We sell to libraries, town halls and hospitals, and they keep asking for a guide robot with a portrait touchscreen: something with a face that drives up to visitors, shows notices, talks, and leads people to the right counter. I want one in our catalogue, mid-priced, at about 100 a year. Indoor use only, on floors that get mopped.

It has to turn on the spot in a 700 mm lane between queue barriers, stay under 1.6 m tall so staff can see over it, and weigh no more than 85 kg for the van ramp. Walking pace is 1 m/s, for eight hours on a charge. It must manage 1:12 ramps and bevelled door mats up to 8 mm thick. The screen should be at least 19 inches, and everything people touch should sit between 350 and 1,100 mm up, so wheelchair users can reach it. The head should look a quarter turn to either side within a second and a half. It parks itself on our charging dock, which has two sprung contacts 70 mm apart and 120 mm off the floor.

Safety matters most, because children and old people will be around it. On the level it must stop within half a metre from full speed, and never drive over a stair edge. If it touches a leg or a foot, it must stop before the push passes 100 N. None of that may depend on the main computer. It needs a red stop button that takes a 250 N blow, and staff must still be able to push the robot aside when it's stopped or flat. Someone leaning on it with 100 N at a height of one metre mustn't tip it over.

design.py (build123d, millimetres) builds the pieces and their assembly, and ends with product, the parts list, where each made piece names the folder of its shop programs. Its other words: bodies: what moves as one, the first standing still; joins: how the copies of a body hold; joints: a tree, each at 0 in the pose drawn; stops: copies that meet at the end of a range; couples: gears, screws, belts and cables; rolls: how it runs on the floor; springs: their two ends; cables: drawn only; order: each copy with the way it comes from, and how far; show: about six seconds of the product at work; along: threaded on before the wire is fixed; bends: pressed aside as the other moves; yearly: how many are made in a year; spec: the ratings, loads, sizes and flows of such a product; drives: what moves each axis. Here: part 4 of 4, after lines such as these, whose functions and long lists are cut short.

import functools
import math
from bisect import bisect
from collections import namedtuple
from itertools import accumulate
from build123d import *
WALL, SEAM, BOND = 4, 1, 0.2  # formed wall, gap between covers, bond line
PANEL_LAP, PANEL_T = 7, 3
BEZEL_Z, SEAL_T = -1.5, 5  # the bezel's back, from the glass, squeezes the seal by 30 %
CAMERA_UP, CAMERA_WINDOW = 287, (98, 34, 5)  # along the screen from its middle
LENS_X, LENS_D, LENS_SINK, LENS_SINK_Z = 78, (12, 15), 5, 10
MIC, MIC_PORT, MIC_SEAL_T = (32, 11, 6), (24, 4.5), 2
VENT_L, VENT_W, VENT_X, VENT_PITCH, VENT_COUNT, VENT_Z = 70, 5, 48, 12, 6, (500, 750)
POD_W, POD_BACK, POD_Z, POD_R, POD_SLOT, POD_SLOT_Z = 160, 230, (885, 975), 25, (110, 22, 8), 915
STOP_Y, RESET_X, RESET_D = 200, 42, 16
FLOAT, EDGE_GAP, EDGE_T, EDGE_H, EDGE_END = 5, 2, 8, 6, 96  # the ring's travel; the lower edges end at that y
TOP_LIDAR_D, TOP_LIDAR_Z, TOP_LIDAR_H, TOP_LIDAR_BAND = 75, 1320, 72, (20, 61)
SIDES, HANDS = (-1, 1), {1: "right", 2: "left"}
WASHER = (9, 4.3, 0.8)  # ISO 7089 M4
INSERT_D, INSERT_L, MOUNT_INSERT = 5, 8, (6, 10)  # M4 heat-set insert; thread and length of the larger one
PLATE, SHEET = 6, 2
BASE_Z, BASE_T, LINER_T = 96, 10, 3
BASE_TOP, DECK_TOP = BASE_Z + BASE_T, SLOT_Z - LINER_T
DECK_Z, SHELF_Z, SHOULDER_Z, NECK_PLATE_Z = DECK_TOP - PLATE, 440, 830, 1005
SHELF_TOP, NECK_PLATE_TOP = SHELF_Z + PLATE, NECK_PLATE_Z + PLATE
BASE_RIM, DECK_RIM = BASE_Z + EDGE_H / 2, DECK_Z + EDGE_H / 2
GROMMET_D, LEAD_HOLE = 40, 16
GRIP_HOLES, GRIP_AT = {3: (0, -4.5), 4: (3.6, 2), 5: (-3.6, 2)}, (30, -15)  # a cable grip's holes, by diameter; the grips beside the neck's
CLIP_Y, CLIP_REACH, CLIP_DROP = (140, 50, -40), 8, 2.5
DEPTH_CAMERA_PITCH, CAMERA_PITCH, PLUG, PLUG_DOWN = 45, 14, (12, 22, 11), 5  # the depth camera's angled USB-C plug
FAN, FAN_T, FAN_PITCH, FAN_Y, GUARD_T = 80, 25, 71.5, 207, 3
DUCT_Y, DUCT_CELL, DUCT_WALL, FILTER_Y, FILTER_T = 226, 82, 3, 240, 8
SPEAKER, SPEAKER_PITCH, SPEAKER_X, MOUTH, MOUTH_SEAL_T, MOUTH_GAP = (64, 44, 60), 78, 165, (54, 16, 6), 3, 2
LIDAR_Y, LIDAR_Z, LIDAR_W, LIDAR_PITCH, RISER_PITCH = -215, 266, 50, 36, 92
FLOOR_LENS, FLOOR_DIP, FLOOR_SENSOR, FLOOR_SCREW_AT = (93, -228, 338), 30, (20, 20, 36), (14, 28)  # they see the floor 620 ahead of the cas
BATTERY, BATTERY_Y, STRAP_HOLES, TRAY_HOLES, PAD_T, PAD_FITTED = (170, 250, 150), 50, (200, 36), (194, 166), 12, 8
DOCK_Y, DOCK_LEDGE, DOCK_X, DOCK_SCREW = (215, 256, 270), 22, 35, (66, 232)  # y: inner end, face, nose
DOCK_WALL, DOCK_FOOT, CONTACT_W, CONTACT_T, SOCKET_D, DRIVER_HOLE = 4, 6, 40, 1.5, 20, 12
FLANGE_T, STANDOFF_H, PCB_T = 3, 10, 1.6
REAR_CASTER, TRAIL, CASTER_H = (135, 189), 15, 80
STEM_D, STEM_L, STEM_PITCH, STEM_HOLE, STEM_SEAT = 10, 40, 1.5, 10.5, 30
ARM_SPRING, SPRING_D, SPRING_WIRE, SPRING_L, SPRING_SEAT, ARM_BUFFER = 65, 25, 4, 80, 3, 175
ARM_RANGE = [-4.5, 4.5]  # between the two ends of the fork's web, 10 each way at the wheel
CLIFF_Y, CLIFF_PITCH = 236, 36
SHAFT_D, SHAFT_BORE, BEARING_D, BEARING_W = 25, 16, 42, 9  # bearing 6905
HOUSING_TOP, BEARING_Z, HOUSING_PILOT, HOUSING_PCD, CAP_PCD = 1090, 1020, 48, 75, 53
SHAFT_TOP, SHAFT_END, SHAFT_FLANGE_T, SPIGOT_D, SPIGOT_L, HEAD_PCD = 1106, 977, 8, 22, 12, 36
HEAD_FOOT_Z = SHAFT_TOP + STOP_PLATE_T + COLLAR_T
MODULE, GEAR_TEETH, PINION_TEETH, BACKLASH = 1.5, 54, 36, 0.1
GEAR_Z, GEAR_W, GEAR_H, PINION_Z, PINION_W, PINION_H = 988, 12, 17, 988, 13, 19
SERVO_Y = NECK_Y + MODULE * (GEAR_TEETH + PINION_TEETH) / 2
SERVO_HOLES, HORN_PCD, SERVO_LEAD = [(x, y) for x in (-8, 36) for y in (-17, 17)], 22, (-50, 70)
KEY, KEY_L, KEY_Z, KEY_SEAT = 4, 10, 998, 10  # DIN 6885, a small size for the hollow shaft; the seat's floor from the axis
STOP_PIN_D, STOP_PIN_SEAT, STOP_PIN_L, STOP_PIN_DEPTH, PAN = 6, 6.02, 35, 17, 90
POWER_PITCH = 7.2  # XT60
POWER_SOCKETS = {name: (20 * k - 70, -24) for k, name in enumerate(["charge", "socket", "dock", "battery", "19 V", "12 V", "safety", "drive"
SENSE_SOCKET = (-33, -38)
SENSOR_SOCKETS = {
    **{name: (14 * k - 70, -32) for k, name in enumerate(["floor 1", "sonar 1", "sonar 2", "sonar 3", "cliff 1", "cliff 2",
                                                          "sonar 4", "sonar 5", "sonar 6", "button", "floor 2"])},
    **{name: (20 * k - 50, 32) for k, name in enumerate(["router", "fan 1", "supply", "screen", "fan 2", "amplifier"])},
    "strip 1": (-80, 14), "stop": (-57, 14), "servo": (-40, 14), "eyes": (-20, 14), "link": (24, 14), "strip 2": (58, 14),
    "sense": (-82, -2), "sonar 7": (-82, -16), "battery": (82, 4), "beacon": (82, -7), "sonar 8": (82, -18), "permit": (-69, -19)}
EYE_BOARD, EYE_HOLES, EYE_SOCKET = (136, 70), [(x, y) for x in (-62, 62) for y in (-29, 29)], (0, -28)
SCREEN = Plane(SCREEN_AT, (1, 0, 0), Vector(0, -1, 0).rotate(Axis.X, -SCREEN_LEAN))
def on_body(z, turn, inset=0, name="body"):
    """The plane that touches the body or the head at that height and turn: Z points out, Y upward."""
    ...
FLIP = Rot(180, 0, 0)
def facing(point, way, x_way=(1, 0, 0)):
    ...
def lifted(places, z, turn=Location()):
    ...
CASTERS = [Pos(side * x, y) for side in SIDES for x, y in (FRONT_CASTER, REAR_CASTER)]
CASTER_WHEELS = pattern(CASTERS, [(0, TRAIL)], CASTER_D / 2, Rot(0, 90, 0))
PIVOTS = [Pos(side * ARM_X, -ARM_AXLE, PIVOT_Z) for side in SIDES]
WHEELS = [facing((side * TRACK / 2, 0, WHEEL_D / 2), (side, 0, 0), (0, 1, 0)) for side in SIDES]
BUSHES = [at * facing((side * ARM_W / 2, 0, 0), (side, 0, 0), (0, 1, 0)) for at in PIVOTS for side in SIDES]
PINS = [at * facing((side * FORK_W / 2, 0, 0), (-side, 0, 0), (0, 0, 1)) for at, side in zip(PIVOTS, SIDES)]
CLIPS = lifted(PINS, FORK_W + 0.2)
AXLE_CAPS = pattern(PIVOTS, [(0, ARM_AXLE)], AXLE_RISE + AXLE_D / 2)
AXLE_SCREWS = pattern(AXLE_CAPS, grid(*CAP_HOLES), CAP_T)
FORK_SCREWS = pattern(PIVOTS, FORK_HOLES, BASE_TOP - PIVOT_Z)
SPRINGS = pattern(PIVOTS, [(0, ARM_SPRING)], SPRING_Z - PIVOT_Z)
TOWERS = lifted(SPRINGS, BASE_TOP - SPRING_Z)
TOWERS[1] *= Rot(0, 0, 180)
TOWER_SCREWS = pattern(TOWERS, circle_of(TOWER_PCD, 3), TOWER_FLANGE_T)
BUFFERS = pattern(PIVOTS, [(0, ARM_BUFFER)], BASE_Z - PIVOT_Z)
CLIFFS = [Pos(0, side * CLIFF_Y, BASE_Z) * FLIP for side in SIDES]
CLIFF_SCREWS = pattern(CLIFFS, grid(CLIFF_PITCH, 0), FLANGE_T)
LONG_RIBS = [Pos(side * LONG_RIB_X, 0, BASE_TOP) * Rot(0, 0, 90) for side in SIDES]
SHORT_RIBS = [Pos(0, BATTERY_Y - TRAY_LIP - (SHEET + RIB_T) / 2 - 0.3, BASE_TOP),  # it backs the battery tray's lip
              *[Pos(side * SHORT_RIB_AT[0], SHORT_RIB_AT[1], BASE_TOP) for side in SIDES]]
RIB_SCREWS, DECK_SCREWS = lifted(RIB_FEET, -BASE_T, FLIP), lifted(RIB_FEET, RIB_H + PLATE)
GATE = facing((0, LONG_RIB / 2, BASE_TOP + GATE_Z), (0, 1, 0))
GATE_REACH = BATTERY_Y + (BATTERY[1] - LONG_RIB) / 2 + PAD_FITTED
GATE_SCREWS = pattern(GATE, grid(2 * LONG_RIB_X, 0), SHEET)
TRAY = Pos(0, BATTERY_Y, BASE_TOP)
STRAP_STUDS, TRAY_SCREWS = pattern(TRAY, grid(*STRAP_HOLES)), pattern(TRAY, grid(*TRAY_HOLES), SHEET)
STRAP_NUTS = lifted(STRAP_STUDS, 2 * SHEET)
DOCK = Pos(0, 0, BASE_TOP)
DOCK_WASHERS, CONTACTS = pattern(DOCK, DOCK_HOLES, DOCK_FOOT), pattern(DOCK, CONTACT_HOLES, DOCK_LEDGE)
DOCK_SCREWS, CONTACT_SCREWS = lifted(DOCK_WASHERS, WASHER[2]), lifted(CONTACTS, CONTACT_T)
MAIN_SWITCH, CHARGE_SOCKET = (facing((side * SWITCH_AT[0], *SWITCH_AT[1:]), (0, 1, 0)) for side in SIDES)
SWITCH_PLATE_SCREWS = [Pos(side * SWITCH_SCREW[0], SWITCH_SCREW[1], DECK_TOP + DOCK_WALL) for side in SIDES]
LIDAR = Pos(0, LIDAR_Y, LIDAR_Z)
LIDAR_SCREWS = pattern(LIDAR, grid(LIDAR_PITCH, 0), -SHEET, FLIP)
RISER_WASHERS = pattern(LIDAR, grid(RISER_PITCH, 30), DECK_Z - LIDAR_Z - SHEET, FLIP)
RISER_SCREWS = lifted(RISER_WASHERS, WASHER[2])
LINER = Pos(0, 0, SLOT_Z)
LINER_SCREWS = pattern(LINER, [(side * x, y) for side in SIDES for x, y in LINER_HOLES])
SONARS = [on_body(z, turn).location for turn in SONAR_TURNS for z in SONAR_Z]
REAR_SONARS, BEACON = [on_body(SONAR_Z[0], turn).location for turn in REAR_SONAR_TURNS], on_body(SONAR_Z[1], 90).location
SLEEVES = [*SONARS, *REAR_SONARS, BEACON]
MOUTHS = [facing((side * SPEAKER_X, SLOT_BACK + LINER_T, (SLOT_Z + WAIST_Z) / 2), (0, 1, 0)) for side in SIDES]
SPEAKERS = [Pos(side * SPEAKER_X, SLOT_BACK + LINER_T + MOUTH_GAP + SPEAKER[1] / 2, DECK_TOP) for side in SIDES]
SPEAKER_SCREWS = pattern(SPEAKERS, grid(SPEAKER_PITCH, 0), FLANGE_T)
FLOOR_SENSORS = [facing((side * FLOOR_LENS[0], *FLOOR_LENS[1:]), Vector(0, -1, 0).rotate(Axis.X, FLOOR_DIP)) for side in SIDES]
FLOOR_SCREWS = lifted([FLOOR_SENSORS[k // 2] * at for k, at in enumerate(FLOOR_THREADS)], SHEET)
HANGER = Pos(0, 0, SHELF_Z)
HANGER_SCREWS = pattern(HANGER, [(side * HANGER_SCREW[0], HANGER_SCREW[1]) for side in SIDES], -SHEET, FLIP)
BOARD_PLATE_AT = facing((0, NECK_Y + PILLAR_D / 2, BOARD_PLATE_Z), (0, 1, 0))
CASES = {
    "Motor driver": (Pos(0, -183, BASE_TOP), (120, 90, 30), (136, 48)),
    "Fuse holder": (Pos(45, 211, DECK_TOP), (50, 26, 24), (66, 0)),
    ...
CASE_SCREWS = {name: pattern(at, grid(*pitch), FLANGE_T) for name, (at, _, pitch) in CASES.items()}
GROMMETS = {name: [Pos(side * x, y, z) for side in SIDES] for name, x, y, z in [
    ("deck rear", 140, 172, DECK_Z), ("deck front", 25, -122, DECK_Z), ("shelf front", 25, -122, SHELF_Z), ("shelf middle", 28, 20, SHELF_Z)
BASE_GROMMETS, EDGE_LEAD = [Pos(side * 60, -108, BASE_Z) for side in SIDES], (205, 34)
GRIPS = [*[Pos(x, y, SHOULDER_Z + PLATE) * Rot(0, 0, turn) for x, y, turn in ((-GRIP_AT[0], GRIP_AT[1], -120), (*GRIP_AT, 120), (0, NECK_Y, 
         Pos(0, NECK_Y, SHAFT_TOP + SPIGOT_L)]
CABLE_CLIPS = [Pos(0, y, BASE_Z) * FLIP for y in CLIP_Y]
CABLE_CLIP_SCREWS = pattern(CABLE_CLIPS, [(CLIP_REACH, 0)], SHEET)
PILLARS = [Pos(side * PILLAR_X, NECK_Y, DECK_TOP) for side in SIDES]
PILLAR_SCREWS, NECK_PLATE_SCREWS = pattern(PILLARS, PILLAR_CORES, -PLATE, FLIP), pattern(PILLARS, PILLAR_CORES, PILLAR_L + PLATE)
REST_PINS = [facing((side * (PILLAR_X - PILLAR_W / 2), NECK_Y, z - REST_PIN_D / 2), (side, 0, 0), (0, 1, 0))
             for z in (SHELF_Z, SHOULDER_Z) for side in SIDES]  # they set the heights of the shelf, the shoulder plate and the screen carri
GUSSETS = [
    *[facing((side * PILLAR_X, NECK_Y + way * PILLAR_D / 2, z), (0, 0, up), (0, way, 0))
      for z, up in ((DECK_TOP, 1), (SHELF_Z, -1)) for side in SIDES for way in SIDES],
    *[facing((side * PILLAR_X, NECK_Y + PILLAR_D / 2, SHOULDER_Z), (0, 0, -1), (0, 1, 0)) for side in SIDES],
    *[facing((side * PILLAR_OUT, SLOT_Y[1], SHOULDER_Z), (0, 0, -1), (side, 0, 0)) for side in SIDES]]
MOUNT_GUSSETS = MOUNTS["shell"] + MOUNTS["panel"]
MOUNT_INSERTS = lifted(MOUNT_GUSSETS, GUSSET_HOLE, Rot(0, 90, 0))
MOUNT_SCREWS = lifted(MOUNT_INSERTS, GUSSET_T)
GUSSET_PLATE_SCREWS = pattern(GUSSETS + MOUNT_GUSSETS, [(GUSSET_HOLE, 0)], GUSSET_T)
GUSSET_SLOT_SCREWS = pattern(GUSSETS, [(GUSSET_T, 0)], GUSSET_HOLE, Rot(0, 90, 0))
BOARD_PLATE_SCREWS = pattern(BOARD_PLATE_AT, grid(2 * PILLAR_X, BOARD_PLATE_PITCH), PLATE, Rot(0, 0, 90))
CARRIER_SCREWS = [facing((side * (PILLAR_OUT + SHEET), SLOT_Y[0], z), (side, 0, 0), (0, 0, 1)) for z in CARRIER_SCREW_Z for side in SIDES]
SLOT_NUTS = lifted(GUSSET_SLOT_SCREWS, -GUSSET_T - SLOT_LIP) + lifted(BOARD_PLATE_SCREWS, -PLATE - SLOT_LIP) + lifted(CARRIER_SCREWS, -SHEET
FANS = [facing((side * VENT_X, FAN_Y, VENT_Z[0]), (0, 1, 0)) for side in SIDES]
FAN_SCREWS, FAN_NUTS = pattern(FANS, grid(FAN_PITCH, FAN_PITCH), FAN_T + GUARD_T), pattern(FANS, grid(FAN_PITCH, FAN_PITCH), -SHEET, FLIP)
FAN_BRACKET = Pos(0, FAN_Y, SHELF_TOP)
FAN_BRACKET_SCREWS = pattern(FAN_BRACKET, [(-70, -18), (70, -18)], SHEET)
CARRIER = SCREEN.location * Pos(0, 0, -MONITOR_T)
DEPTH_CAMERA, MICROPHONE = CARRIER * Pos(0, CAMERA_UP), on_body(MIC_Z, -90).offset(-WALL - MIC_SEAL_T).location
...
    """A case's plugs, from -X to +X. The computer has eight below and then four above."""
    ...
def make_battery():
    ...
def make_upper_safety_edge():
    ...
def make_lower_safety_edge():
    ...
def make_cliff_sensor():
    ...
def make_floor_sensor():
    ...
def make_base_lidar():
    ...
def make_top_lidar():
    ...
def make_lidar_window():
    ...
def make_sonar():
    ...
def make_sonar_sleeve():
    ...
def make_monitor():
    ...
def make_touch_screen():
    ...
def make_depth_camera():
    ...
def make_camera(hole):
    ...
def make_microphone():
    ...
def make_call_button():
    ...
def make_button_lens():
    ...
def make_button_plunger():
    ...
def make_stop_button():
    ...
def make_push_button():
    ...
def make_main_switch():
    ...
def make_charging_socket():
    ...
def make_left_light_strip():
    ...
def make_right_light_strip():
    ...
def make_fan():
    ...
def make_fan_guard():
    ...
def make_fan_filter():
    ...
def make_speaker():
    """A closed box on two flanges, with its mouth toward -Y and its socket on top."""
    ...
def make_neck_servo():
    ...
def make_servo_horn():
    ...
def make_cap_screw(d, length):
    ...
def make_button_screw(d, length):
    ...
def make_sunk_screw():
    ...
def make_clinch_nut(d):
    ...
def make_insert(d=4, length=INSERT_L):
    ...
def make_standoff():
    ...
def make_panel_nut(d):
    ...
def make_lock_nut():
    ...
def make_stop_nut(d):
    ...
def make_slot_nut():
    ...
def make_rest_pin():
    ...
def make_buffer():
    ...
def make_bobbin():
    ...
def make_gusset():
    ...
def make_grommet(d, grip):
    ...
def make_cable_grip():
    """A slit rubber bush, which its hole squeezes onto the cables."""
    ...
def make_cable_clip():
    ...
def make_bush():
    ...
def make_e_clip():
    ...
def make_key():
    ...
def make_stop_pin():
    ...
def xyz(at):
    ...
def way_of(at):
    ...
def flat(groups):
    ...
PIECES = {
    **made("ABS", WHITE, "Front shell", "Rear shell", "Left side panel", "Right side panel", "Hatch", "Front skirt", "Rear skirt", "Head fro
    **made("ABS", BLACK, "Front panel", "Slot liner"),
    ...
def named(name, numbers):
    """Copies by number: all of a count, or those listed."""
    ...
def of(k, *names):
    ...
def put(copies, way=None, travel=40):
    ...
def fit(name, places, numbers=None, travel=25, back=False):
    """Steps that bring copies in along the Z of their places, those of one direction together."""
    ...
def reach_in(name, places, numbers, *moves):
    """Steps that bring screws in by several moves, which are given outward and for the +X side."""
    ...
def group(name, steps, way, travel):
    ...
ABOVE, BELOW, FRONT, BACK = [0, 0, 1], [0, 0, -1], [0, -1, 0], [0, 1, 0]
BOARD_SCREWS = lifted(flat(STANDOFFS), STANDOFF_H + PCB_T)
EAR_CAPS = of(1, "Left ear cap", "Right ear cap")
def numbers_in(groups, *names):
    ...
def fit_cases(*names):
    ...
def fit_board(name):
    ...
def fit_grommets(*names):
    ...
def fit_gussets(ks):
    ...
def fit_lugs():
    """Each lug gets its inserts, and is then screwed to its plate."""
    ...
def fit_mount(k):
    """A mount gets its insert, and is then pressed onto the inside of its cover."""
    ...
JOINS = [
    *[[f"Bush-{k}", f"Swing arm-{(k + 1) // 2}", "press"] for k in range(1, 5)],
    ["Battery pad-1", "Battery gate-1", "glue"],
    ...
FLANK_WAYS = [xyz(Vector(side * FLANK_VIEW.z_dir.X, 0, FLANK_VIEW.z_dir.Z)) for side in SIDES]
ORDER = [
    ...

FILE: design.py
    # Supply
    put("Battery-1", BACK, 380), *group("gate", [put("Battery gate-1"), put("Battery pad-1", FRONT, 60)], BACK, 150), *fit("Gate screw", GATE_SCREWS),
    *group("dock", [put("Dock block-1"), *fit("Contact insert", CONTACTS), put(named("Dock contact", 2), BACK, 70), *fit("Contact screw", CONTACT_SCREWS)], BACK, 80),
    *fit("Dock washer", DOCK_WASHERS), *fit("Dock screw", DOCK_SCREWS),
    put("Switch plate-1", ABOVE), *fit("Switch plate screw", SWITCH_PLATE_SCREWS),
    put("Main switch-1", FRONT, 60), put("Switch nut-1", BACK), put("Charging socket-1", BACK, 60), put("Socket nut-1", FRONT, 50),
    # Upper frame
    *fit("Rest pin", REST_PINS, (1, 2), 45), *fit_gussets(range(5, 9)),
    *group("shelf", [put("Shelf-1"), fit_grommets("shelf front", "shelf middle"), *fit_cases("Router", "Amplifier"),
                     put("Sensor hanger-1", BELOW), *fit("Hanger screw", HANGER_SCREWS),
                     *fit("Floor sensor", FLOOR_SENSORS, travel=50), *fit("Floor sensor screw", FLOOR_SCREWS)], ABOVE, 700),
    *reach_in("Gusset plate screw", GUSSET_PLATE_SCREWS, range(5, 9), (0, 0, -40), (220, 0, 0)), *fit_board("Sensor board"),
    *group("fans", [put("Fan bracket-1"), *fit("Fan nut", FAN_NUTS), *fit("Fan", FANS), *fit("Fan guard", FANS),
                    *fit("Fan screw", FAN_SCREWS, travel=40)], ABOVE, 40),
    *fit("Fan bracket screw", FAN_BRACKET_SCREWS),
    put("Computer plate-1", BACK), *fit("Computer plate screw", BOARD_PLATE_SCREWS),
    *fit("Rest pin", REST_PINS, (3, 4), 45), *fit_gussets(range(9, 13)), put("Shoulder plate-1", ABOVE, 200), put(named("Cable grip", 3), ABOVE, 15),
    *reach_in("Gusset plate screw", GUSSET_PLATE_SCREWS, range(9, 13), (0, 0, -36), (220, 0, 0)),
    *fit_cases("Computer"),
    *group("screen", [
        put("Screen carrier-1"), put(of(1, "Monitor", "Touch screen"), way_of(CARRIER)), *fit("Monitor screw", MONITOR_SCREWS),
        put(of(1, "Screen seal", "Depth camera", "Colour camera", "Thermal camera"), way_of(CARRIER)),
        *fit("Sensor screw", SENSOR_SCREWS), *fit("Camera screw", CAMERA_SCREWS)], FRONT, 150),
    *fit("Carrier screw", CARRIER_SCREWS),
    # Neck
    *group("neck", [
        put("Neck plate-1"), put("Small grommet-1", ABOVE, 15), put(of(1, "Neck servo", "Servo horn"), ABOVE), *fit("Servo screw", SERVO_SCREWS),
        put("Neck pinion-1", BELOW), put("Pinion washer-1", BELOW), *fit("Pinion screw", PINION_SCREWS, travel=30),
        put("Neck housing-1", ABOVE), *fit("Housing screw", HOUSING_SCREWS), put("Stop pin-1", ABOVE),
        put(of(1, "Bearing outer ring", "Bearing inner ring"), ABOVE, 90), put(of(1, "Outer spacer", "Inner spacer"), ABOVE, 90),
        put(of(2, "Bearing outer ring", "Bearing inner ring"), ABOVE), put("Bearing cap-1", ABOVE), *fit("Bearing cap screw", BEARING_CAP_SCREWS),
        put("Neck shaft-1", ABOVE, 140), put("Gear spacer-1", BELOW, 50), put("Key-1", [1, 0, 0], 10), put("Neck gear-1", BELOW), put("Lock nut-1", BELOW)],
        BACK, 200),
    *fit("Neck plate screw", NECK_PLATE_SCREWS),
    # Covers
    *fit_lugs(), put(named("Gusset", range(13, 17)), ABOVE, 20), *fit("Gusset plate screw", GUSSET_PLATE_SCREWS, range(13, 17)),
    *group("front skirt", [put("Front skirt-1"), *fit("Sonar sleeve", SONARS, back=True), *fit("Sonar", SONARS, back=True)], FRONT, 300),
    *group("front", [
        put("Front panel-1"), put("Sensor window-1", way_of(CARRIER)), put("Camera rim-1", way_of(CARRIER)),
        put("Upper bezel-1", way_of(CARRIER * FLIP)), put("Lower bezel-1", way_of(CARRIER * FLIP)), put("Button gasket-1", way_of(BUTTON)),
        put(of(1, "Call button", "Button lens", "Button plunger"), way_of(BUTTON), 50), put("Button nut-1", way_of(BUTTON * FLIP)),
        put("Front shell-1", FRONT, 300), put("Right light strip-1", FLANK_WAYS[0]), put("Left light strip-1", FLANK_WAYS[1]),
        *fit("Microphone seal", [MICROPHONE], back=True), *fit("Microphone", [MICROPHONE], back=True),
        *fit("Seam tab", TABS, range(1, 5), back=True), *[step for k in range(1, 5) for step in fit_mount(k)]], FRONT, 300),
    *fit("Mount screw", MOUNT_SCREWS),
    *group("rear", [
        put("Rear shell-1"), *fit("Seam tab", TABS, (5, 6), back=True),
        *group("pod", [put("Stop pod-1"), *fit("Pod insert", POD_INSERTS), put("Stop gasket-1", ABOVE),
                       put(of(1, "Stop button", "Release button", "Reset button"), ABOVE, 60),
                       {"put": ["Switch nut-2", *named("Push button nut", 2)], "path": [[0, 0, -45], [0, -100, 0]]}], BACK, 60),
        *fit("Pod screw", POD_SCREWS)], BACK, 300),
    put("Right side panel-1", FLANK_WAYS[0], 200), put("Left side panel-1", FLANK_WAYS[1], 200),
    *group("hatch", [put("Hatch-1"), put("Fan duct-1", FRONT), put(named("Fan filter", 2), FRONT)], BACK, 100),
    *group("rear skirt", [put("Rear skirt-1"), *fit("Sonar sleeve", SLEEVES, (7, 8, 9), back=True), *fit("Sonar", SLEEVES, (7, 8), back=True),
                          *fit("Beacon receiver", [BEACON], back=True)], BACK, 300),
    *fit("Cover screw", COVER_SCREWS), *fit("Seam screw", SEAM_SCREWS),
    # Head
    put("Stop plate-1", ABOVE), put("Neck collar-1", ABOVE, 50), put("Head frame-1", ABOVE), *fit("Head frame screw", HEAD_FOOT_SCREWS),
    put("Cable grip-4", ABOVE, 15), put("Small grommet-2", FRONT, 15),
    put(of(1, "Top lidar", "Lidar window"), ABOVE), *fit("Top lidar screw", TOP_LIDAR_SCREWS), *fit_board("Eye board"),
    *group("face", [
        put("Head front-1"), *group("face frame", [put("Face frame-1"), *fit("Face insert", FACE_INSERTS)], BACK, 130),
        *[step for k in (1, 2) for step in group(f"ear plate {k}", [put(f"Ear plate-{k}"), *fit("Ear insert", EAR_INSERTS, (2 * k - 1, 2 * k))],
                                                 way_of(EAR_PLATES[k - 1] * FLIP), 30)],
        put("Visor-1", FRONT, 80), put(of(1, "Left eye", "Right eye"), FRONT, 60)], FRONT, 200),
    *fit("Face screw", FACE_SCREWS),
    put("Head rear-1", BACK, 150),
    *fit("Head screw", EAR_SCREWS), *[put(cap, way_of(at)) for cap, at in zip(EAR_CAPS, EAR_PLATES)]]


# ================================================================ harness
def cable(d, colour, start, *rest, on=None):
    """A cable between two ends (terminal, straight length out of it) by way of corners, each rounded to a radius of 3.3 d.
    `on` is a moving body and the number of corners that it carries."""
    *corners, end = rest
    points = [start[0].position, (start[0] * Pos(0, 0, start[1])).position, *map(Vector, corners), (end[0] * Pos(0, 0, end[1])).position, end[0].position]
    ways = [(b - a).normalized() for a, b in zip(points, points[1:])]
    body, carried = on or ("frame", 0)
    through = [[body, xyz(points[0]), xyz(ways[0])]]
    for k, (corner, before, after) in enumerate(zip(points[1:], ways, ways[1:])):
        cut = max(1, 3.3 * d * math.tan(math.radians(before.get_angle(after)) / 2))
        through += [[body if k < carried else "frame", xyz(point), xyz(way)] for point, way in ((corner - before * cut, before), (corner + after * cut, after))]
    return {"d": d, "finish": f"{colour} rubber", "through": [*through, ["frame", xyz(points[-1]), xyz(ways[-1])]]}


def port(name, k, lead):
    return CASES[name][0] * ports(name)[k - 1] * Pos(0, 0, 5), lead


def power(name, lead, pole=0):
    return POWER_AT * Pos(*POWER_SOCKETS[name], PCB_T) * Pos(0, pole * POWER_PITCH / 2), lead


def signal(name, lead):
    return SENSOR_AT * Pos(*SENSOR_SOCKETS[name], PCB_T), lead


def behind(at, depth, lead):
    return at * Pos(0, 0, -depth) * FLIP, lead


def plumb(x, y, *heights):
    return [(x, y, z) for z in heights]


def gripped(k, d, *heights):
    """Corners in line with the hole of that diameter in a cable grip."""
    return plumb(*xyz(GRIPS[k - 1] * Pos(*GRIP_HOLES[d]))[:2], *heights)


def terminal(point, way, lead):
    return Plane(point, z_dir=way).location, lead


BATTERY_OUT = (BATTERY_Y + BATTERY[1] / 2 + 8, BASE_TOP + SHEET + BATTERY[2] - 25)
STRIP_TURN, EDGE_TURN = -42, 31.5
TWIST = (1100, 850, 760)  # the head's cables twist between the first two heights, and part at the third
CABLES = [
    # Battery, fuse and isolator; charging. All leads of the dock block run to one side of the battery, so it swings there without a lead undone.
    cable(5, "red", terminal((DOCK_X + 11, *BATTERY_OUT), BACK, 27), *plumb(133, 165, 267, 350), port("Fuse holder", 3, 28)),
    cable(5, "red", port("Fuse holder", 2, 60), behind(MAIN_SWITCH * Pos(10, 0), 36, 19)),
    cable(5, "red", behind(MAIN_SWITCH * Pos(-10, 0), 36, 10), power("battery", 55, 1)),
    cable(5, "black", terminal((DOCK_X - 11, *BATTERY_OUT), BACK, 40), *plumb(134, 180, 233, 365), (30, 170, 365), power("battery", 62, -1)),
    cable(3, "grey", terminal((DOCK_X, *BATTERY_OUT), BACK, 30), *plumb(141, 171, 233, 390), *plumb(100, 125, 415, 470), (100, -25, 475), signal("battery", 22)),
    cable(6, "black", behind(CHARGE_SOCKET, 34, 15), power("socket", 40)),
    cable(3.5, "black", (CONTACTS[0] * facing((0, -3.5, 3.4), FRONT), 9), *plumb(-151, 181, 157, 378), power("dock", 73, -1)),
    cable(3.5, "red", (CONTACTS[1] * facing((0, -3.5, 3.4), FRONT), 13), (-104, 226, 151), *plumb(-146, 164, 135, 368), (-50, 145, 368), power("dock", 60, 1)),
    cable(5, "red", power("charge", 22, 1), (-60, 160, 345), port("Fuse holder", 1, 22)),
    cable(3, "grey", (POWER_AT * Pos(*SENSE_SOCKET, PCB_T), 165), (-100, 70, 470), (-104, -40, 475), signal("sense", 22)),
    # Drives
    cable(5, "red", power("drive", 85, 1), port("Contactor", 1, 37)),
    cable(5, "red", port("Contactor", 2, 55), (96, -70, 405), *plumb(31, -113, 385, 200), port("Motor driver", 6, 45)),
    cable(5, "black", power("drive", 65, -1), (108, 80, 370), (108, -55, 370), *plumb(21, -112, 365, 185), port("Motor driver", 5, 35)),
    *[cable(7, "orange", behind(at * Pos(-3, 0), -AXLE_END, 25), (side * 114, -110, 60), *plumb(side * 62, -110, 60, 175), port("Motor driver", 5 + 4 * side, 34),
            on=(f"{hand} arm", 1)) for at, side, hand in zip(WHEELS, SIDES, HANDS.values())],
    *[cable(4, "grey", behind(at * Pos(4, 0), -AXLE_END, 33), (side * 106, -99, 62), *plumb(side * 55, -99, 62, 185), port("Motor driver", 5 + 3 * side, 24),
            on=(f"{hand} arm", 1)) for at, side, hand in zip(WHEELS, SIDES, HANDS.values())],
    cable(4, "grey", port("Motor driver", 4, 45), *plumb(-20, -112, 195, 350), *plumb(-24, 28, 370, 530), port("Computer", 3, 75)),
    # Stop circuit and brake release
    cable(4, "black", power("safety", 45), (45, -55, 350), port("Converter 24 V", 1, 30)),
    cable(4, "black", port("Converter 24 V", 3, 58), port("Safety relay", 7, 20)),
    cable(4, "yellow", behind(STOP_BUTTON, 42, 18), *plumb(35, 125, POD_SLOT_Z, 418), (145, 100, 418), port("Safety relay", 4, 60)),
    cable(4, "yellow", behind(POD_BUTTONS[1], 30, 30), *plumb(48, 125, POD_SLOT_Z, 427), (155, 110, 427), port("Safety relay", 5, 69)),
    cable(4, "yellow", port("Safety relay", 6, 30), port("Contactor", 3, 35)),
    cable(4, "yellow", port("Safety relay", 1, 25), (100, -110, 375), *plumb(24, -122, 355, 175), port("Motor driver", 7, 30)),
    cable(4, "yellow", port("Safety relay", 2, 62), (110, -62, 422), *plumb(-112, -75, 422, 495), signal("stop", 37)),
    cable(3, "yellow", port("Safety relay", 3, 52), (118, -72, 414), *plumb(-112, -92, 416, 485), signal("permit", 27)),
    *[cable(3, "yellow", terminal(on_body(BASE_RIM, way * EDGE_TURN, WALL + EDGE_GAP + EDGE_T / 2).origin + (0, 0, EDGE_H / 2), ABOVE, 95),
            *plumb(EDGE_LEAD[0], EDGE_LEAD[1] + 2 * way, 215, 395 + 5 * way), port("Safety relay", k, 37 + 5 * way)) for way, k in zip(SIDES, (9, 8))],
    cable(3, "yellow", terminal(on_body(DECK_RIM, 10, WALL + EDGE_GAP + EDGE_T - 1.5).origin + (0, 0, EDGE_H / 2), ABOVE, 14), (232, 42, 378),
          port("Safety relay", 10, 20)),
    cable(4, "black", port("Converter 24 V", 2, 20), (225, -45, 340), (215, 110, 335), (60, 160, 340), port("Brake reserve", 3, 20)),
    cable(4, "black", behind(POD_BUTTONS[0], 30, 30), *plumb(-42, 125, POD_SLOT_Z, 410), port("Brake reserve", 2, 72)),
    cable(4, "black", port("Brake reserve", 1, 55), (-115, 100, 385), (-112, -70, 360), *plumb(-30, -122, 345, 180), port("Motor driver", 3, 35)),
    # 19 V and 12 V
    cable(6, "black", power("19 V", 85), (-60, 75, 390), port("Converter 19 V", 2, 50)),
    cable(6, "black", power("12 V", 35), (10, -20, 340), (-70, -55, 345), port("Converter 12 V", 2, 38)),
    cable(6, "black", port("Converter 19 V", 1, 80), *plumb(-100, 120, 410, 545), port("Computer", 1, 60)),
    cable(6, "black", port("Converter 12 V", 1, 78), (-110, -85, 408), (-30, -50, 405), *plumb(-30, 13, 405, 500), signal("supply", 42)),
    cable(4, "black", signal("router", 45), (-120, -45, 503), (-190, -55, 503), port("Router", 1, 26)),
    cable(4, "black", signal("amplifier", 45), (115, -35, 503), port("Amplifier", 1, 26)),
    cable(4, "black", signal("screen", 80), behind(CARRIER * Pos(10, -165), 0, 40)),
    # Computer
    cable(5, "blue", port("Router", 4, 45), (-134, 78, 522), port("Computer", 2, 83)),
    cable(4, "grey", port("Computer", 4, 50), behind(CARRIER * Pos(-8, -165), 0, 60)),
    cable(3, "grey", signal("link", 55), (16, 0, 513), port("Computer", 5, 92)),
    cable(3, "grey", port("Inertial unit", 1, 40), *plumb(24, 28, 354, 530), port("Computer", 6, 75)),
    cable(6, "black", port("Computer", 7, 50), behind(CARRIER * Pos(40, -165), 0, 60)),
    cable(3, "grey", port("Computer", 8, 70), (156, 78, 535), port("Amplifier", 2, 58)),
    cable(3, "grey", behind(CAMERAS[0], 0, 14), (-LENS_X, -42, 960), *gripped(1, 3, 900, 800), port("Computer", 9, 55)),
    cable(5, "grey", (DEPTH_CAMERA * facing((0, -PLUG_DOWN - PLUG[1] / 2, -7), FRONT), 30), *gripped(1, 5, 890, 800), port("Computer", 10, 55)),
    cable(4, "grey", behind(MICROPHONE * Pos(12, 0), MIC[2], 22), (12, -44, 960), *gripped(2, 4, 890, 800), port("Computer", 11, 55)),
    cable(3, "grey", behind(CAMERAS[1], 0, 14), (LENS_X, -42, 960), *gripped(2, 3, 890, 800), port("Computer", 12, 55)),
    # Lidars
    cable(5, "blue", (LIDAR * facing((-10, LIDAR_W / 2, 7), BACK), 15), *plumb(-23, -133, 268, 380), *plumb(-150, -100, 385, 520), port("Router", 3, 43)),
    cable(5, "blue", behind(TOP_LIDAR, 0, 30), (-40, 25, 1225), *gripped(3, 5, 1160, *TWIST), *plumb(-42, 20, 680, 545), (-42, 62, 545), (-175, 62, 545),
          port("Router", 2, 68), on=("head", 4)),
    # Sensors, lamps, fans, speakers and the neck servo
    *[cable(3, "grey", behind(at, 22, lead), *plumb(x, y, z, top), signal(f"sonar {k}", top - 458)) for k, (at, (lead, x, y, z, top)) in enumerate(zip(SONARS, [
        (30, -30, -117, 215, 485), (30, -33, -125, 245, 492), (40, -28, -114, 215, 480),
        (40, 21, -133, 245, 485), (30, 28, -133, 215, 492), (30, 35, -127, 245, 485)]), 1)],
    *[cable(3, "grey", behind(at, 22, 50), *plumb(side * 136, 158, 235, 400), *plumb(side * 114, 125, 425, 468), (side * 114, -55, 475), signal(f"sonar {k}", 22))
      for k, (at, side) in enumerate(zip(REAR_SONARS, SIDES), 7)],
    cable(3, "grey", behind(BEACON, 22, 18), (90, 220, 250), *plumb(152, 179, 255, 385), *plumb(107, 133, 420, 470), (107, -40, 475), signal("beacon", 22)),
    *[cable(3, "grey", behind(at, FLOOR_SENSOR[2], 15), *plumb(side * 37, -119, 400, 478), signal(f"floor {k}", 20))
      for k, (at, side) in enumerate(zip(FLOOR_SENSORS, SIDES), 1)],
    cable(3, "grey", terminal((0, 7 - CLIFF_Y, 86), BACK, 40), *plumb(-52, -116, 86, 135), (-30, -122, 150), *plumb(-15, -126, 170, 492), signal("cliff 1", 34)),
    cable(3, "grey", terminal((0, CLIFF_Y - 7, 86), FRONT, 20), (0, 170, BASE_Z - CLIP_DROP), (0, -55, BASE_Z - CLIP_DROP), (0, -89, 86),
          *plumb(52, -116, 86, 135), (28, -122, 150), *plumb(13, -123, 160, 492), signal("cliff 2", 34)),
    cable(4, "grey", behind(BUTTON, 34, 10), (56, -145, 485), signal("button", 30)),
    cable(3, "grey", (EYES_AT * Pos(*EYE_SOCKET, PCB_T), 22), (0, -83.6, 1167), *gripped(3, 3, 1167, *TWIST), signal("eyes", 180), on=("head", 4)),
    cable(4, "black", (SERVO * Plane((-13, SERVO_LEAD[1] - SERVO_Y, 24), z_dir=(-1, 0, 0)).location, -13 - SERVO_LEAD[0]), (*SERVO_LEAD, 940),
          (-52, -20, 885), *gripped(1, 4, 865, 700), signal("servo", 160)),
    *[cable(3, "black", behind(on_body(900, turn).location, WALL, 25), *plumb(side * 148, -35, 865, 560), signal(f"strip {k}", 100))
      for k, (side, turn) in enumerate(zip(SIDES, (180 - STRIP_TURN, STRIP_TURN)), 1)],
    *[cable(3, "black", terminal((side * (VENT_X + FAN / 2), FAN_Y + 12, 483), (side, 0, 0), 20), (side * 108, 175, 483), (side * 48, 110, 483), (side * 48, 5, 483),
            signal(f"fan {k}", 25)) for k, side in enumerate(SIDES, 1)],
    cable(3, "black", (SPEAKERS[0] * Pos(0, 0, SPEAKER[2] + 5), 68), (-90, -92, 430), *plumb(150, -90, 430, 500), port("Amplifier", 3, 23)),
    cable(3, "black", (SPEAKERS[1] * Pos(0, 0, SPEAKER[2] + 5), 30), *plumb(165, -100, 420, 500), port("Amplifier", 4, 23))]


# ================================================================ assembly
def copies(piece, places):
    return [at * piece for at in places]


def lugs_of(lean):
    return copies(make_lug(lean), [lug.at for lug in LUGS if lug.lean == lean])


if __name__ == "__main__":
    assembly = Compound(children=[
        Pos(0, 0, BASE_Z) * make_base_plate(),  # Base plate-1
        *copies(make_caster_stem(), CASTERS),  # Caster stem
        *copies(make_caster_fork(), CASTERS),  # Caster fork
        *copies(make_caster_wheel(), CASTER_WHEELS),  # Caster wheel
        *copies(make_caster_spacer(), lifted(CASTERS, CASTER_H)),  # Caster spacer
        *copies(make_stop_nut(STEM_D), lifted(CASTERS, BASE_TOP)),  # Caster nut
        *copies(make_pivot_fork(), PIVOTS),  # Pivot fork
        *copies(make_swing_arm(), PIVOTS),  # Swing arm
        *copies(make_bush(), BUSHES),  # Bush
        *copies(make_pivot_pin(), PINS),  # Pivot pin
        *copies(make_e_clip(), CLIPS),  # Pin clip
        *copies(make_hub_stator(), WHEELS),  # Hub stator
        *copies(make_hub_rotor(), WHEELS),  # Hub rotor
        *copies(make_tyre(), WHEELS),  # Tyre
        *copies(make_axle_cap(), AXLE_CAPS),  # Axle cap
        *copies(make_cap_screw(5, 20), AXLE_SCREWS),  # Axle screw
        *copies(make_cap_screw(5, 20), FORK_SCREWS),  # Fork screw
        *copies(sleeve(SPRING_D, SPRING_D - 2 * SPRING_WIRE, SPRING_L), SPRINGS),  # Spring
        *copies(make_spring_tower(), TOWERS),  # Spring tower
        *copies(make_cap_screw(4, 25), TOWER_SCREWS),  # Tower screw
        *copies(make_buffer(), BUFFERS),  # Buffer
        *copies(make_cliff_sensor(), CLIFFS),  # Cliff sensor
        *copies(make_cap_screw(3, 8), CLIFF_SCREWS),  # Cliff screw
        TRAY * make_battery_tray(),  # Battery tray-1
        TRAY * Pos(0, 0, SHEET) * make_battery(),  # Battery-1
        GATE * make_battery_gate(),  # Battery gate-1
        GATE * Pos(0, 0, GATE_REACH - PAD_T) * make_battery_pad(),  # Battery pad-1
        *copies(make_cap_screw(5, 16), GATE_SCREWS),  # Gate screw
        TRAY * Pos(0, 0, SHEET) * make_battery_strap(),  # Battery strap-1
        *copies(turned([(0, 0), (4, 0), (4, 9.5), (3.1, 10), (0, 10)]), STRAP_STUDS),  # Strap stud
        *copies(make_stop_nut(4), STRAP_NUTS),  # Strap nut
        *copies(make_cap_screw(5, 8), TRAY_SCREWS),  # Tray screw
        DOCK * make_dock_block(),  # Dock block-1
        *copies(make_insert(), CONTACTS),  # Contact insert
        *copies(make_dock_contact(), CONTACTS),  # Dock contact
        *copies(make_cap_screw(4, 8), CONTACT_SCREWS),  # Contact screw
        *copies(sleeve(*WASHER), DOCK_WASHERS),  # Dock washer
        *copies(make_cap_screw(4, 12), DOCK_SCREWS),  # Dock screw
        Location() * make_switch_plate(),  # Switch plate-1
        *copies(make_cap_screw(4, 10), SWITCH_PLATE_SCREWS),  # Switch plate screw
        MAIN_SWITCH * make_main_switch(),  # Main switch-1
        MAIN_SWITCH * Pos(0, 0, 5) * make_panel_nut(22),  # Switch nut-1
        CHARGE_SOCKET * make_charging_socket(),  # Charging socket-1
        CHARGE_SOCKET * Pos(0, 0, -DOCK_WALL) * make_panel_nut(SOCKET_D),  # Socket nut-1
        *copies(make_long_rib(), LONG_RIBS),  # Long rib
        *copies(make_short_rib(), SHORT_RIBS),  # Short rib
        *copies(make_cap_screw(5, 20), RIB_SCREWS),  # Rib screw
        Pos(0, 0, DECK_Z) * make_deck(),  # Deck-1
        *copies(make_cap_screw(5, 16), DECK_SCREWS),  # Deck screw
        LIDAR * make_lidar_riser(),  # Lidar riser-1
        LIDAR * make_base_lidar(),  # Base lidar-1
        *copies(make_cap_screw(3, 6), LIDAR_SCREWS),  # Lidar screw
        *copies(sleeve(*WASHER), RISER_WASHERS),  # Riser washer
        *copies(make_cap_screw(4, 8), RISER_SCREWS),  # Riser screw
        LINER * make_slot_liner(),  # Slot liner-1
        *copies(make_button_screw(4, 8), LINER_SCREWS),  # Liner screw
        *copies(make_speaker_seal(), MOUTHS),  # Speaker seal
        *copies(make_speaker(), SPEAKERS),  # Speaker
        *copies(make_cap_screw(4, 8), SPEAKER_SCREWS),  # Speaker screw
        CASES["Motor driver"][0] * case("Motor driver", 12),  # Motor driver-1
        CASES["Fuse holder"][0] * case("Fuse holder"),  # Fuse holder-1
        CASES["Brake reserve"][0] * case("Brake reserve"),  # Brake reserve-1
        CASES["Contactor"][0] * case("Contactor"),  # Contactor-1
        CASES["Safety relay"][0] * case("Safety relay"),  # Safety relay-1
        CASES["Converter 24 V"][0] * case("Converter 24 V"),  # Converter 24 V-1
        CASES["Converter 19 V"][0] * case("Converter 19 V", 7),  # Converter 19 V-1
        CASES["Converter 12 V"][0] * case("Converter 12 V", 7),  # Converter 12 V-1
        CASES["Inertial unit"][0] * case("Inertial unit"),  # Inertial unit-1
        CASES["Router"][0] * case("Router"),  # Router-1
        CASES["Amplifier"][0] * case("Amplifier", 8),  # Amplifier-1

        CASES["Computer"][0] * case("Computer", 18),  # Computer-1
        *copies(make_cap_screw(4, 8), flat(CASE_SCREWS)),  # Case screw
        POWER_AT * make_power_board(),  # Power board-1
        SENSOR_AT * make_sensor_board(),  # Sensor board-1
        EYES_AT * make_eye_board(),  # Eye board-1
        *copies(make_standoff(), flat(STANDOFFS)),  # Standoff
        *copies(make_cap_screw(3, 6), BOARD_SCREWS),  # Board screw
        *copies(make_grommet(GROMMET_D, PLATE), flat(GROMMETS)),  # Grommet
        *copies(make_grommet(LEAD_HOLE, PLATE), [Pos(*SERVO_LEAD, NECK_PLATE_Z), EYE_LEAD, Pos(*EDGE_LEAD, DECK_Z)]),  # Small grommet
        *copies(make_grommet(GROMMET_D, BASE_T), BASE_GROMMETS),  # Base grommet
        *copies(make_cable_grip(), GRIPS),  # Cable grip
        *copies(make_cable_clip(), CABLE_CLIPS),  # Cable clip
        *copies(make_cap_screw(3, 6), CABLE_CLIP_SCREWS),  # Cable clip screw
        *copies(make_pillar(), PILLARS),  # Pillar
        *copies(make_cap_screw(8, 20), PILLAR_SCREWS),  # Pillar screw
        *copies(make_slot_nut(), SLOT_NUTS),  # Slot nut
        *copies(make_rest_pin(), REST_PINS),  # Rest pin
        *copies(make_gusset(), GUSSETS + MOUNT_GUSSETS),  # Gusset
        *copies(make_button_screw(6, 12), GUSSET_SLOT_SCREWS),  # Gusset slot screw
        *copies(make_button_screw(6, 10), GUSSET_PLATE_SCREWS),  # Gusset plate screw
        Pos(0, 0, SHELF_Z) * make_shelf(),  # Shelf-1
        HANGER * make_sensor_hanger(),  # Sensor hanger-1
        *copies(make_cap_screw(4, 8), HANGER_SCREWS),  # Hanger screw
        *copies(make_floor_sensor(), FLOOR_SENSORS),  # Floor sensor
        *copies(make_cap_screw(3, 6), FLOOR_SCREWS),  # Floor sensor screw
        FAN_BRACKET * make_fan_bracket(),  # Fan bracket-1
        *copies(make_clinch_nut(4), FAN_NUTS),  # Fan nut
        *copies(make_fan(), FANS),  # Fan
        *copies(make_fan_guard(), lifted(FANS, FAN_T)),  # Fan guard
        *copies(make_cap_screw(4, 35), FAN_SCREWS),  # Fan screw
        *copies(make_cap_screw(4, 8), FAN_BRACKET_SCREWS),  # Fan bracket screw
        BOARD_PLATE_AT * make_computer_plate(),  # Computer plate-1
        *copies(make_button_screw(6, 14), BOARD_PLATE_SCREWS),  # Computer plate screw
        Pos(0, 0, SHOULDER_Z) * make_shoulder_plate(),  # Shoulder plate-1
        CARRIER * make_screen_carrier(),  # Screen carrier-1
        *copies(make_button_screw(6, 10), CARRIER_SCREWS),  # Carrier screw
        CARRIER * make_monitor(),  # Monitor-1
        SCREEN.location * make_touch_screen(),  # Touch screen-1
        SCREEN.location * Pos(0, 0, -SEAL_T) * make_screen_seal(),  # Screen seal-1
        *copies(make_cap_screw(4, 8), MONITOR_SCREWS),  # Monitor screw
        DEPTH_CAMERA * make_depth_camera(),  # Depth camera-1
        CAMERAS[0] * make_camera(LENS_D[0]),  # Colour camera-1
        CAMERAS[1] * make_camera(LENS_D[1]),  # Thermal camera-1
        *copies(make_cap_screw(3, 6), SENSOR_SCREWS),  # Sensor screw
        *copies(make_cap_screw(2.5, 6), CAMERA_SCREWS),  # Camera screw
        Pos(0, 0, NECK_PLATE_Z) * make_neck_plate(),  # Neck plate-1
        *copies(make_cap_screw(8, 20), NECK_PLATE_SCREWS),  # Neck plate screw
        NECK * Pos(0, 0, NECK_PLATE_TOP) * make_neck_housing(),  # Neck housing-1
        *copies(make_cap_screw(4, 12), HOUSING_SCREWS),  # Housing screw
        *copies(sleeve(BEARING_D, 31.1, BEARING_W, 0.3), BEARINGS),  # Bearing outer ring
        *copies(sleeve(31, SHAFT_D, BEARING_W, 0.3), BEARINGS),  # Bearing inner ring
        BEARINGS[0] * Pos(0, 0, BEARING_W) * make_outer_spacer(),  # Outer spacer-1
        BEARINGS[0] * Pos(0, 0, BEARING_W) * make_inner_spacer(),  # Inner spacer-1
        NECK * Pos(0, 0, HOUSING_TOP) * make_bearing_cap(),  # Bearing cap-1
        *copies(make_cap_screw(3, 8), BEARING_CAP_SCREWS),  # Bearing cap screw
        NECK * Pos(*STOP_PIN_AT, HOUSING_TOP - STOP_PIN_DEPTH) * make_stop_pin(),  # Stop pin-1
        NECK * Pos(0, 0, SHAFT_TOP) * make_neck_shaft(),  # Neck shaft-1
        NECK * Pos(0, 0, GEAR_Z + GEAR_H) * make_gear_spacer(),  # Gear spacer-1
        NECK * Pos(KEY_SEAT, 0, KEY_Z) * make_key(),  # Key-1
        NECK * Pos(0, 0, GEAR_Z) * make_neck_gear(),  # Neck gear-1
        NECK * Pos(0, 0, GEAR_Z) * make_lock_nut(),  # Lock nut-1
        SERVO * make_neck_servo(),  # Neck servo-1
        PINION * Pos(0, 0, PINION_H) * make_servo_horn(),  # Servo horn-1
        *copies(make_cap_screw(2.5, 10), SERVO_SCREWS),  # Servo screw
        PINION * make_neck_pinion(),  # Neck pinion-1
        PINION * Pos(0, 0, -SHEET) * make_pinion_washer(),  # Pinion washer-1
        *copies(make_cap_screw(2.5, 25), PINION_SCREWS),  # Pinion screw
        NECK * Pos(0, 0, SHAFT_TOP) * make_stop_plate(),  # Stop plate-1
        NECK * Pos(0, 0, HEAD_FOOT_Z) * make_neck_collar(),  # Neck collar-1
        NECK * Pos(0, 0, HEAD_FOOT_Z) * make_head_frame(),  # Head frame-1
        *copies(make_cap_screw(4, 20), HEAD_FOOT_SCREWS),  # Head frame screw
        TOP_LIDAR * make_top_lidar(),  # Top lidar-1
        TOP_LIDAR * Pos(0, 0, TOP_LIDAR_BAND[0]) * make_lidar_window(),  # Lidar window-1
        *copies(make_cap_screw(3, 12), TOP_LIDAR_SCREWS),  # Top lidar screw
        Location() * make_head_front(),  # Head front-1
        Location() * make_face_frame(),  # Face frame-1
        *copies(make_insert(), FACE_INSERTS),  # Face insert
        *copies(make_ear_plate(), EAR_PLATES),  # Ear plate
        *copies(make_insert(), EAR_INSERTS),  # Ear insert
        Location() * make_visor(),  # Visor-1
        Location() * make_left_eye(),  # Left eye-1
        Location() * make_right_eye(),  # Right eye-1
        *copies(make_cap_screw(4, 12), FACE_SCREWS),  # Face screw
        Location() * make_head_rear(),  # Head rear-1
        *copies(make_sunk_screw(), EAR_SCREWS),  # Head screw
        Location() * make_left_ear_cap(),  # Left ear cap-1
        Location() * make_right_ear_cap(),  # Right ear cap-1
        *lugs_of(4),  # Lug 4 deg
        *lugs_of(9),  # Lug 9 deg
        *lugs_of(13),  # Lug 13 deg
        *lugs_of(29),  # Lug 29 deg
        *copies(make_insert(), [lug.foot for lug in LUGS]),  # Lug insert
        *copies(make_insert(), [lug.pad * Pos(0, 0, -BOND) for lug in LUGS]),  # Pad insert
        *copies(make_button_screw(4, 12), LUG_SCREWS),  # Lug screw
        *copies(make_button_screw(4, 12), COVER_SCREWS),  # Cover screw
        *copies(make_lower_safety_edge(), FLANKS),  # Lower safety edge
        Location() * make_upper_safety_edge(),  # Upper safety edge-1
        *copies(make_bobbin(), BOBBINS),  # Bobbin
        *copies(make_cap_screw(4, 10), BOBBIN_SCREWS),  # Bobbin screw
        *copies(make_skirt_carrier(), FLANKS),  # Skirt carrier
        *copies(make_cap_screw(4, 8), FOOT_SCREWS),  # Foot screw
        *copies(make_stop_nut(4), BOBBIN_NUTS),  # Bobbin nut
        *copies(make_toe_guard(), FLANKS),  # Toe guard
        *copies(make_cap_screw(4, 8), TOE_SCREWS),  # Toe guard screw
        *copies(make_lower_skirt_pad(), FLANKS),  # Lower skirt pad
        *copies(make_upper_skirt_pad(), FLANKS),  # Upper skirt pad
        *copies(make_insert(), SKIRT_PAD_INSERTS),  # Skirt pad insert
        *copies(make_button_screw(4, 10), SKIRT_PAD_SCREWS),  # Skirt pad screw
        *copies(make_waist_bracket(), FLANKS),  # Waist bracket
        *copies(make_cap_screw(4, 12), WAIST_SCREWS),  # Waist screw
        *copies(make_insert(), SEAM_INSERTS),  # Seam insert
        *copies(make_button_screw(4, 12), SEAM_SCREWS),  # Seam screw
        Location() * make_left_shell_mount(),  # Left shell mount-1
        Location() * make_right_shell_mount(),  # Right shell mount-1
        Location() * make_left_panel_mount(),  # Left panel mount-1
        Location() * make_right_panel_mount(),  # Right panel mount-1
        *copies(make_insert(*MOUNT_INSERT), MOUNT_INSERTS),  # Mount insert
        *copies(make_button_screw(6, 12), MOUNT_SCREWS),  # Mount screw
        Location() * make_front_skirt(),  # Front skirt-1
        *copies(make_sonar_sleeve(), SLEEVES),  # Sonar sleeve
        *copies(make_sonar(), SONARS + REAR_SONARS),  # Sonar
        BEACON * make_sonar(),  # Beacon receiver-1
        Location() * make_rear_skirt(),  # Rear skirt-1
        Location() * make_front_shell(),  # Front shell-1
        Location() * make_left_light_strip(),  # Left light strip-1
        Location() * make_right_light_strip(),  # Right light strip-1
        MICROPHONE * make_microphone_seal(),  # Microphone seal-1
        MICROPHONE * make_microphone(),  # Microphone-1
        *copies(make_seam_tab(), TABS),  # Seam tab
        Location() * make_front_panel(),  # Front panel-1
        SCREEN.location * Pos(0, CAMERA_UP, 6.3) * make_sensor_window(),  # Sensor window-1
        SCREEN.location * make_camera_rim(),  # Camera rim-1
        SCREEN.location * make_upper_bezel(),  # Upper bezel-1
        SCREEN.location * make_lower_bezel(),  # Lower bezel-1
        BUTTON * Pos(0, 0, -0.2) * sleeve(32, 24, 2),  # Button gasket-1
        BUTTON * make_call_button(),  # Call button-1
        BUTTON * make_button_lens(),  # Button lens-1
        BUTTON * make_button_plunger(),  # Button plunger-1
        BUTTON * Pos(0, 0, -PANEL_T) * make_panel_nut(24),  # Button nut-1
        Location() * make_rear_shell(),  # Rear shell-1
        Location() * make_stop_pod(),  # Stop pod-1
        *copies(make_insert(), POD_INSERTS),  # Pod insert
        *copies(make_button_screw(4, 12), POD_SCREWS),  # Pod screw
        STOP_BUTTON * sleeve(30, 22, 3),  # Stop gasket-1
        STOP_BUTTON * make_stop_button(),  # Stop button-1
        STOP_BUTTON * Pos(0, 0, -WALL) * make_panel_nut(22),  # Switch nut-2
        POD_BUTTONS[0] * make_push_button(),  # Release button-1
        POD_BUTTONS[1] * make_push_button(),  # Reset button-1
        *copies(make_panel_nut(RESET_D), lifted(POD_BUTTONS, -WALL)),  # Push button nut
        Location() * make_left_side_panel(),  # Left side panel-1
        Location() * make_right_side_panel(),  # Right side panel-1
        Location() * make_hatch(),  # Hatch-1
        Location() * make_fan_duct(),  # Fan duct-1
        *copies(make_fan_filter(), lifted(FANS, FILTER_Y - FAN_Y)),  # Fan filter
    ])

product = {
    "name": "Guide robot with touchscreen",
    "yearly": 100,
    "pieces": PIECES,
    "bodies": {
        "frame": ["Base plate-1"],
        **{f"{hand} arm": of(k, "Swing arm", "Hub stator", "Axle cap") + named("Bush", (2 * k - 1, 2 * k)) + named("Axle screw", range(4 * k - 3, 4 * k + 1))
           for k, hand in HANDS.items()},
        **{f"{hand} wheel": of(k, "Hub rotor", "Tyre") for k, hand in HANDS.items()},
        **{f"caster fork {k}": of(k, "Caster fork") for k in range(1, 5)},
        **{f"caster wheel {k}": of(k, "Caster wheel") for k in range(1, 5)},
        "pinion": of(1, "Servo horn", "Neck pinion", "Pinion washer") + named("Pinion screw", 4),
        "head": [*of(1, "Neck shaft", "Inner spacer", "Gear spacer", "Key", "Neck gear", "Lock nut", "Stop plate", "Neck collar", "Head frame", "Top lidar",
                     "Lidar window", "Eye board", "Head front", "Face frame", "Visor", "Left eye", "Right eye", "Head rear",
                     "Left ear cap", "Right ear cap"), "Small grommet-2", "Cable grip-4",
                 *named("Bearing inner ring", 2), *named("Ear plate", 2),
                 *[copy for name in ("Head frame screw", "Top lidar screw", "Face screw", "Head screw", "Face insert", "Ear insert") for copy in named(name, 4)],
                 *[copy for name in ("Standoff", "Board screw") for copy in named(name, numbers_in(STANDOFFS, "Eye board"))]]},
    "joins": JOINS,
    "joints": [
        *[{"name": f"{hand} suspension", "type": "hinge", "on": "frame", "moves": f"{hand} arm", "at": xyz(PIVOTS[k - 1]), "axis": [1, 0, 0],
           "range": ARM_RANGE} for k, hand in HANDS.items()],
        *[{"name": f"{hand} wheel", "type": "hinge", "on": f"{hand} arm", "moves": f"{hand} wheel", "at": xyz(WHEELS[k - 1]), "axis": [1, 0, 0]}
          for k, hand in HANDS.items()],
        *[{"name": f"swivel {k}", "type": "hinge", "on": "frame", "moves": f"caster fork {k}", "at": xyz(at * Pos(0, 0, CASTER_H - 8)), "axis": [0, 0, 1]}
          for k, at in enumerate(CASTERS, 1)],
        *[{"name": f"caster {k}", "type": "hinge", "on": f"caster fork {k}", "moves": f"caster wheel {k}", "at": xyz(at), "axis": [1, 0, 0]}
          for k, at in enumerate(CASTER_WHEELS, 1)],
        {"name": "pan", "type": "hinge", "on": "frame", "moves": "head", "at": xyz(BEARINGS[0]), "axis": [0, 0, 1], "range": [-PAN, PAN]},
        {"name": "pinion", "type": "hinge", "on": "frame", "moves": "pinion", "at": xyz(SERVO), "axis": [0, 0, 1]}],
    "stops": [
        *[{"joint": f"{hand} suspension", "at": at, "between": of(k, "Swing arm", "Pivot fork")} for k, hand in HANDS.items() for at in ARM_RANGE],
        *[{"joint": "pan", "at": side * PAN, "between": of(1, "Stop plate", "Stop pin")} for side in SIDES]],
    "couples": [{"follows": "pinion", "drive": "pan", "ratio": -GEAR_TEETH / PINION_TEETH, "between": of(1, "Neck pinion", "Neck gear")}],
    "springs": [{"copy": f"Spring-{k}", "from": [f"{hand} arm", xyz(SPRINGS[k - 1])], "to": ["frame", xyz(SPRINGS[k - 1] * Pos(0, 0, SPRING_L))]}
                for k, hand in HANDS.items()],
    "bends": [of(k, "Buffer", "Swing arm") for k in HANDS],
    "drives": [
        *[{"joint": f"{hand} wheel", "by": of(k, "Hub stator", "Hub rotor"), "rated": 5, "peak": 12, "speed": 696, "brake": True} for k, hand in HANDS.items()],
        {"joint": "pan", "by": of(1, "Neck servo", "Servo horn"), "rated": 1.7, "peak": 8, "speed": 90}],
    "rolls": {"along": FRONT, "wheels": [*[[f"{hand} wheel", f"Tyre-{k}"] for k, hand in HANDS.items()],
                                         *[[f"caster {k}", f"Caster wheel-{k}"] for k in range(1, 5)]]},
    # Battery rail, 21 to 29.4 V, 40 A fuse: battery > fuse > main switch > power board, on 6 mm2 cores. The battery reports on SMBus to the sensor board.
    # Charging, 12 A: socket or dock contacts > an ideal diode, which keeps them dead when nothing feeds them > 20 A fuse > the fuse holder, on the
    #   battery's side of the main switch: switched off, the robot is dead and still charges. A sense lead tells which inlet is live, and the
    #   driver stays disabled while a plug is in. The robot reverses only onto its dock, at 0.1 m/s, by the beacon receiver and the rear sonars.
    # Drive rail, 25.2 V, 16 A rated, 30 A fuse: power board > contactor > motor driver > each hub motor's phase cable;
    #   Hall sensors, encoder and brake share a second cable. The driver talks CAN to the computer.
    # Stop circuit, 24 V, 1.5 A: power board > converter > safety relay < stop button (two channels), reset button, the contactor's mirror contact.
    #   The relay's three contacts feed the contactor's coil, the driver's torque enable and the neck servo; after the stop button they close only on reset.
    # Protective stop, without the computer: the three safety edges, and the sensor board's permit contact > safety relay. That contact opens
    #   when a floor or cliff sensor loses the floor, a sonar sees something within the stopping way, the computer's heartbeat is 0.1 s late
    #   or the board's own controller hangs. The relay closes again 2 s after all four are clear.
    # Brake release, 24 V, 2 A: converter > reserve with a cell of its own > driver's release input, for as long as the black button is held.
    #   So the robot can be pushed with the stop pressed, the main switch off or the battery flat.
    # 19 V, 8 A: power board > converter > computer, whose USB feeds the three cameras, the microphone, the inertial unit and the touch glass.
    # 12 V, 10 A: power board > converter > sensor board > a resettable fuse each > monitor, router, amplifier (> speakers), fans, light strips and
    #   call button, eye board (through the neck), and safety relay > neck servo with its encoder. The router feeds both lidars by PoE.
    # 5 V, 1 A: the sensor board's regulator > eight sonars, two floor sensors, two cliff sensors and the beacon receiver; the board reports
    #   these, the stop and the charging to the computer on a USB serial lead. Each floor sensor has a channel of its own on an I2C multiplexer.
    "cables": CABLES,
    "order": ORDER,
    "show": [{"light": True, "seconds": 0.5}, {"move": {"roll": 600}, "seconds": 2}, {"move": {"pan": 60}, "seconds": 1},
             {"move": {"pan": -60}, "seconds": 1.5}, {"move": {"pan": 0, "roll": 0}, "seconds": 2}],
    "spec": {"size": [560, 560, 1392], "grams": 74000,
             "volts": 25.2, "watts": 135, "run_hours": 8,
             "loads": [{"on": "Stop button-1", "newtons": 250, "way": BELOW, "at": xyz(STOP_BUTTON * Pos(0, 0, 27))}]}}
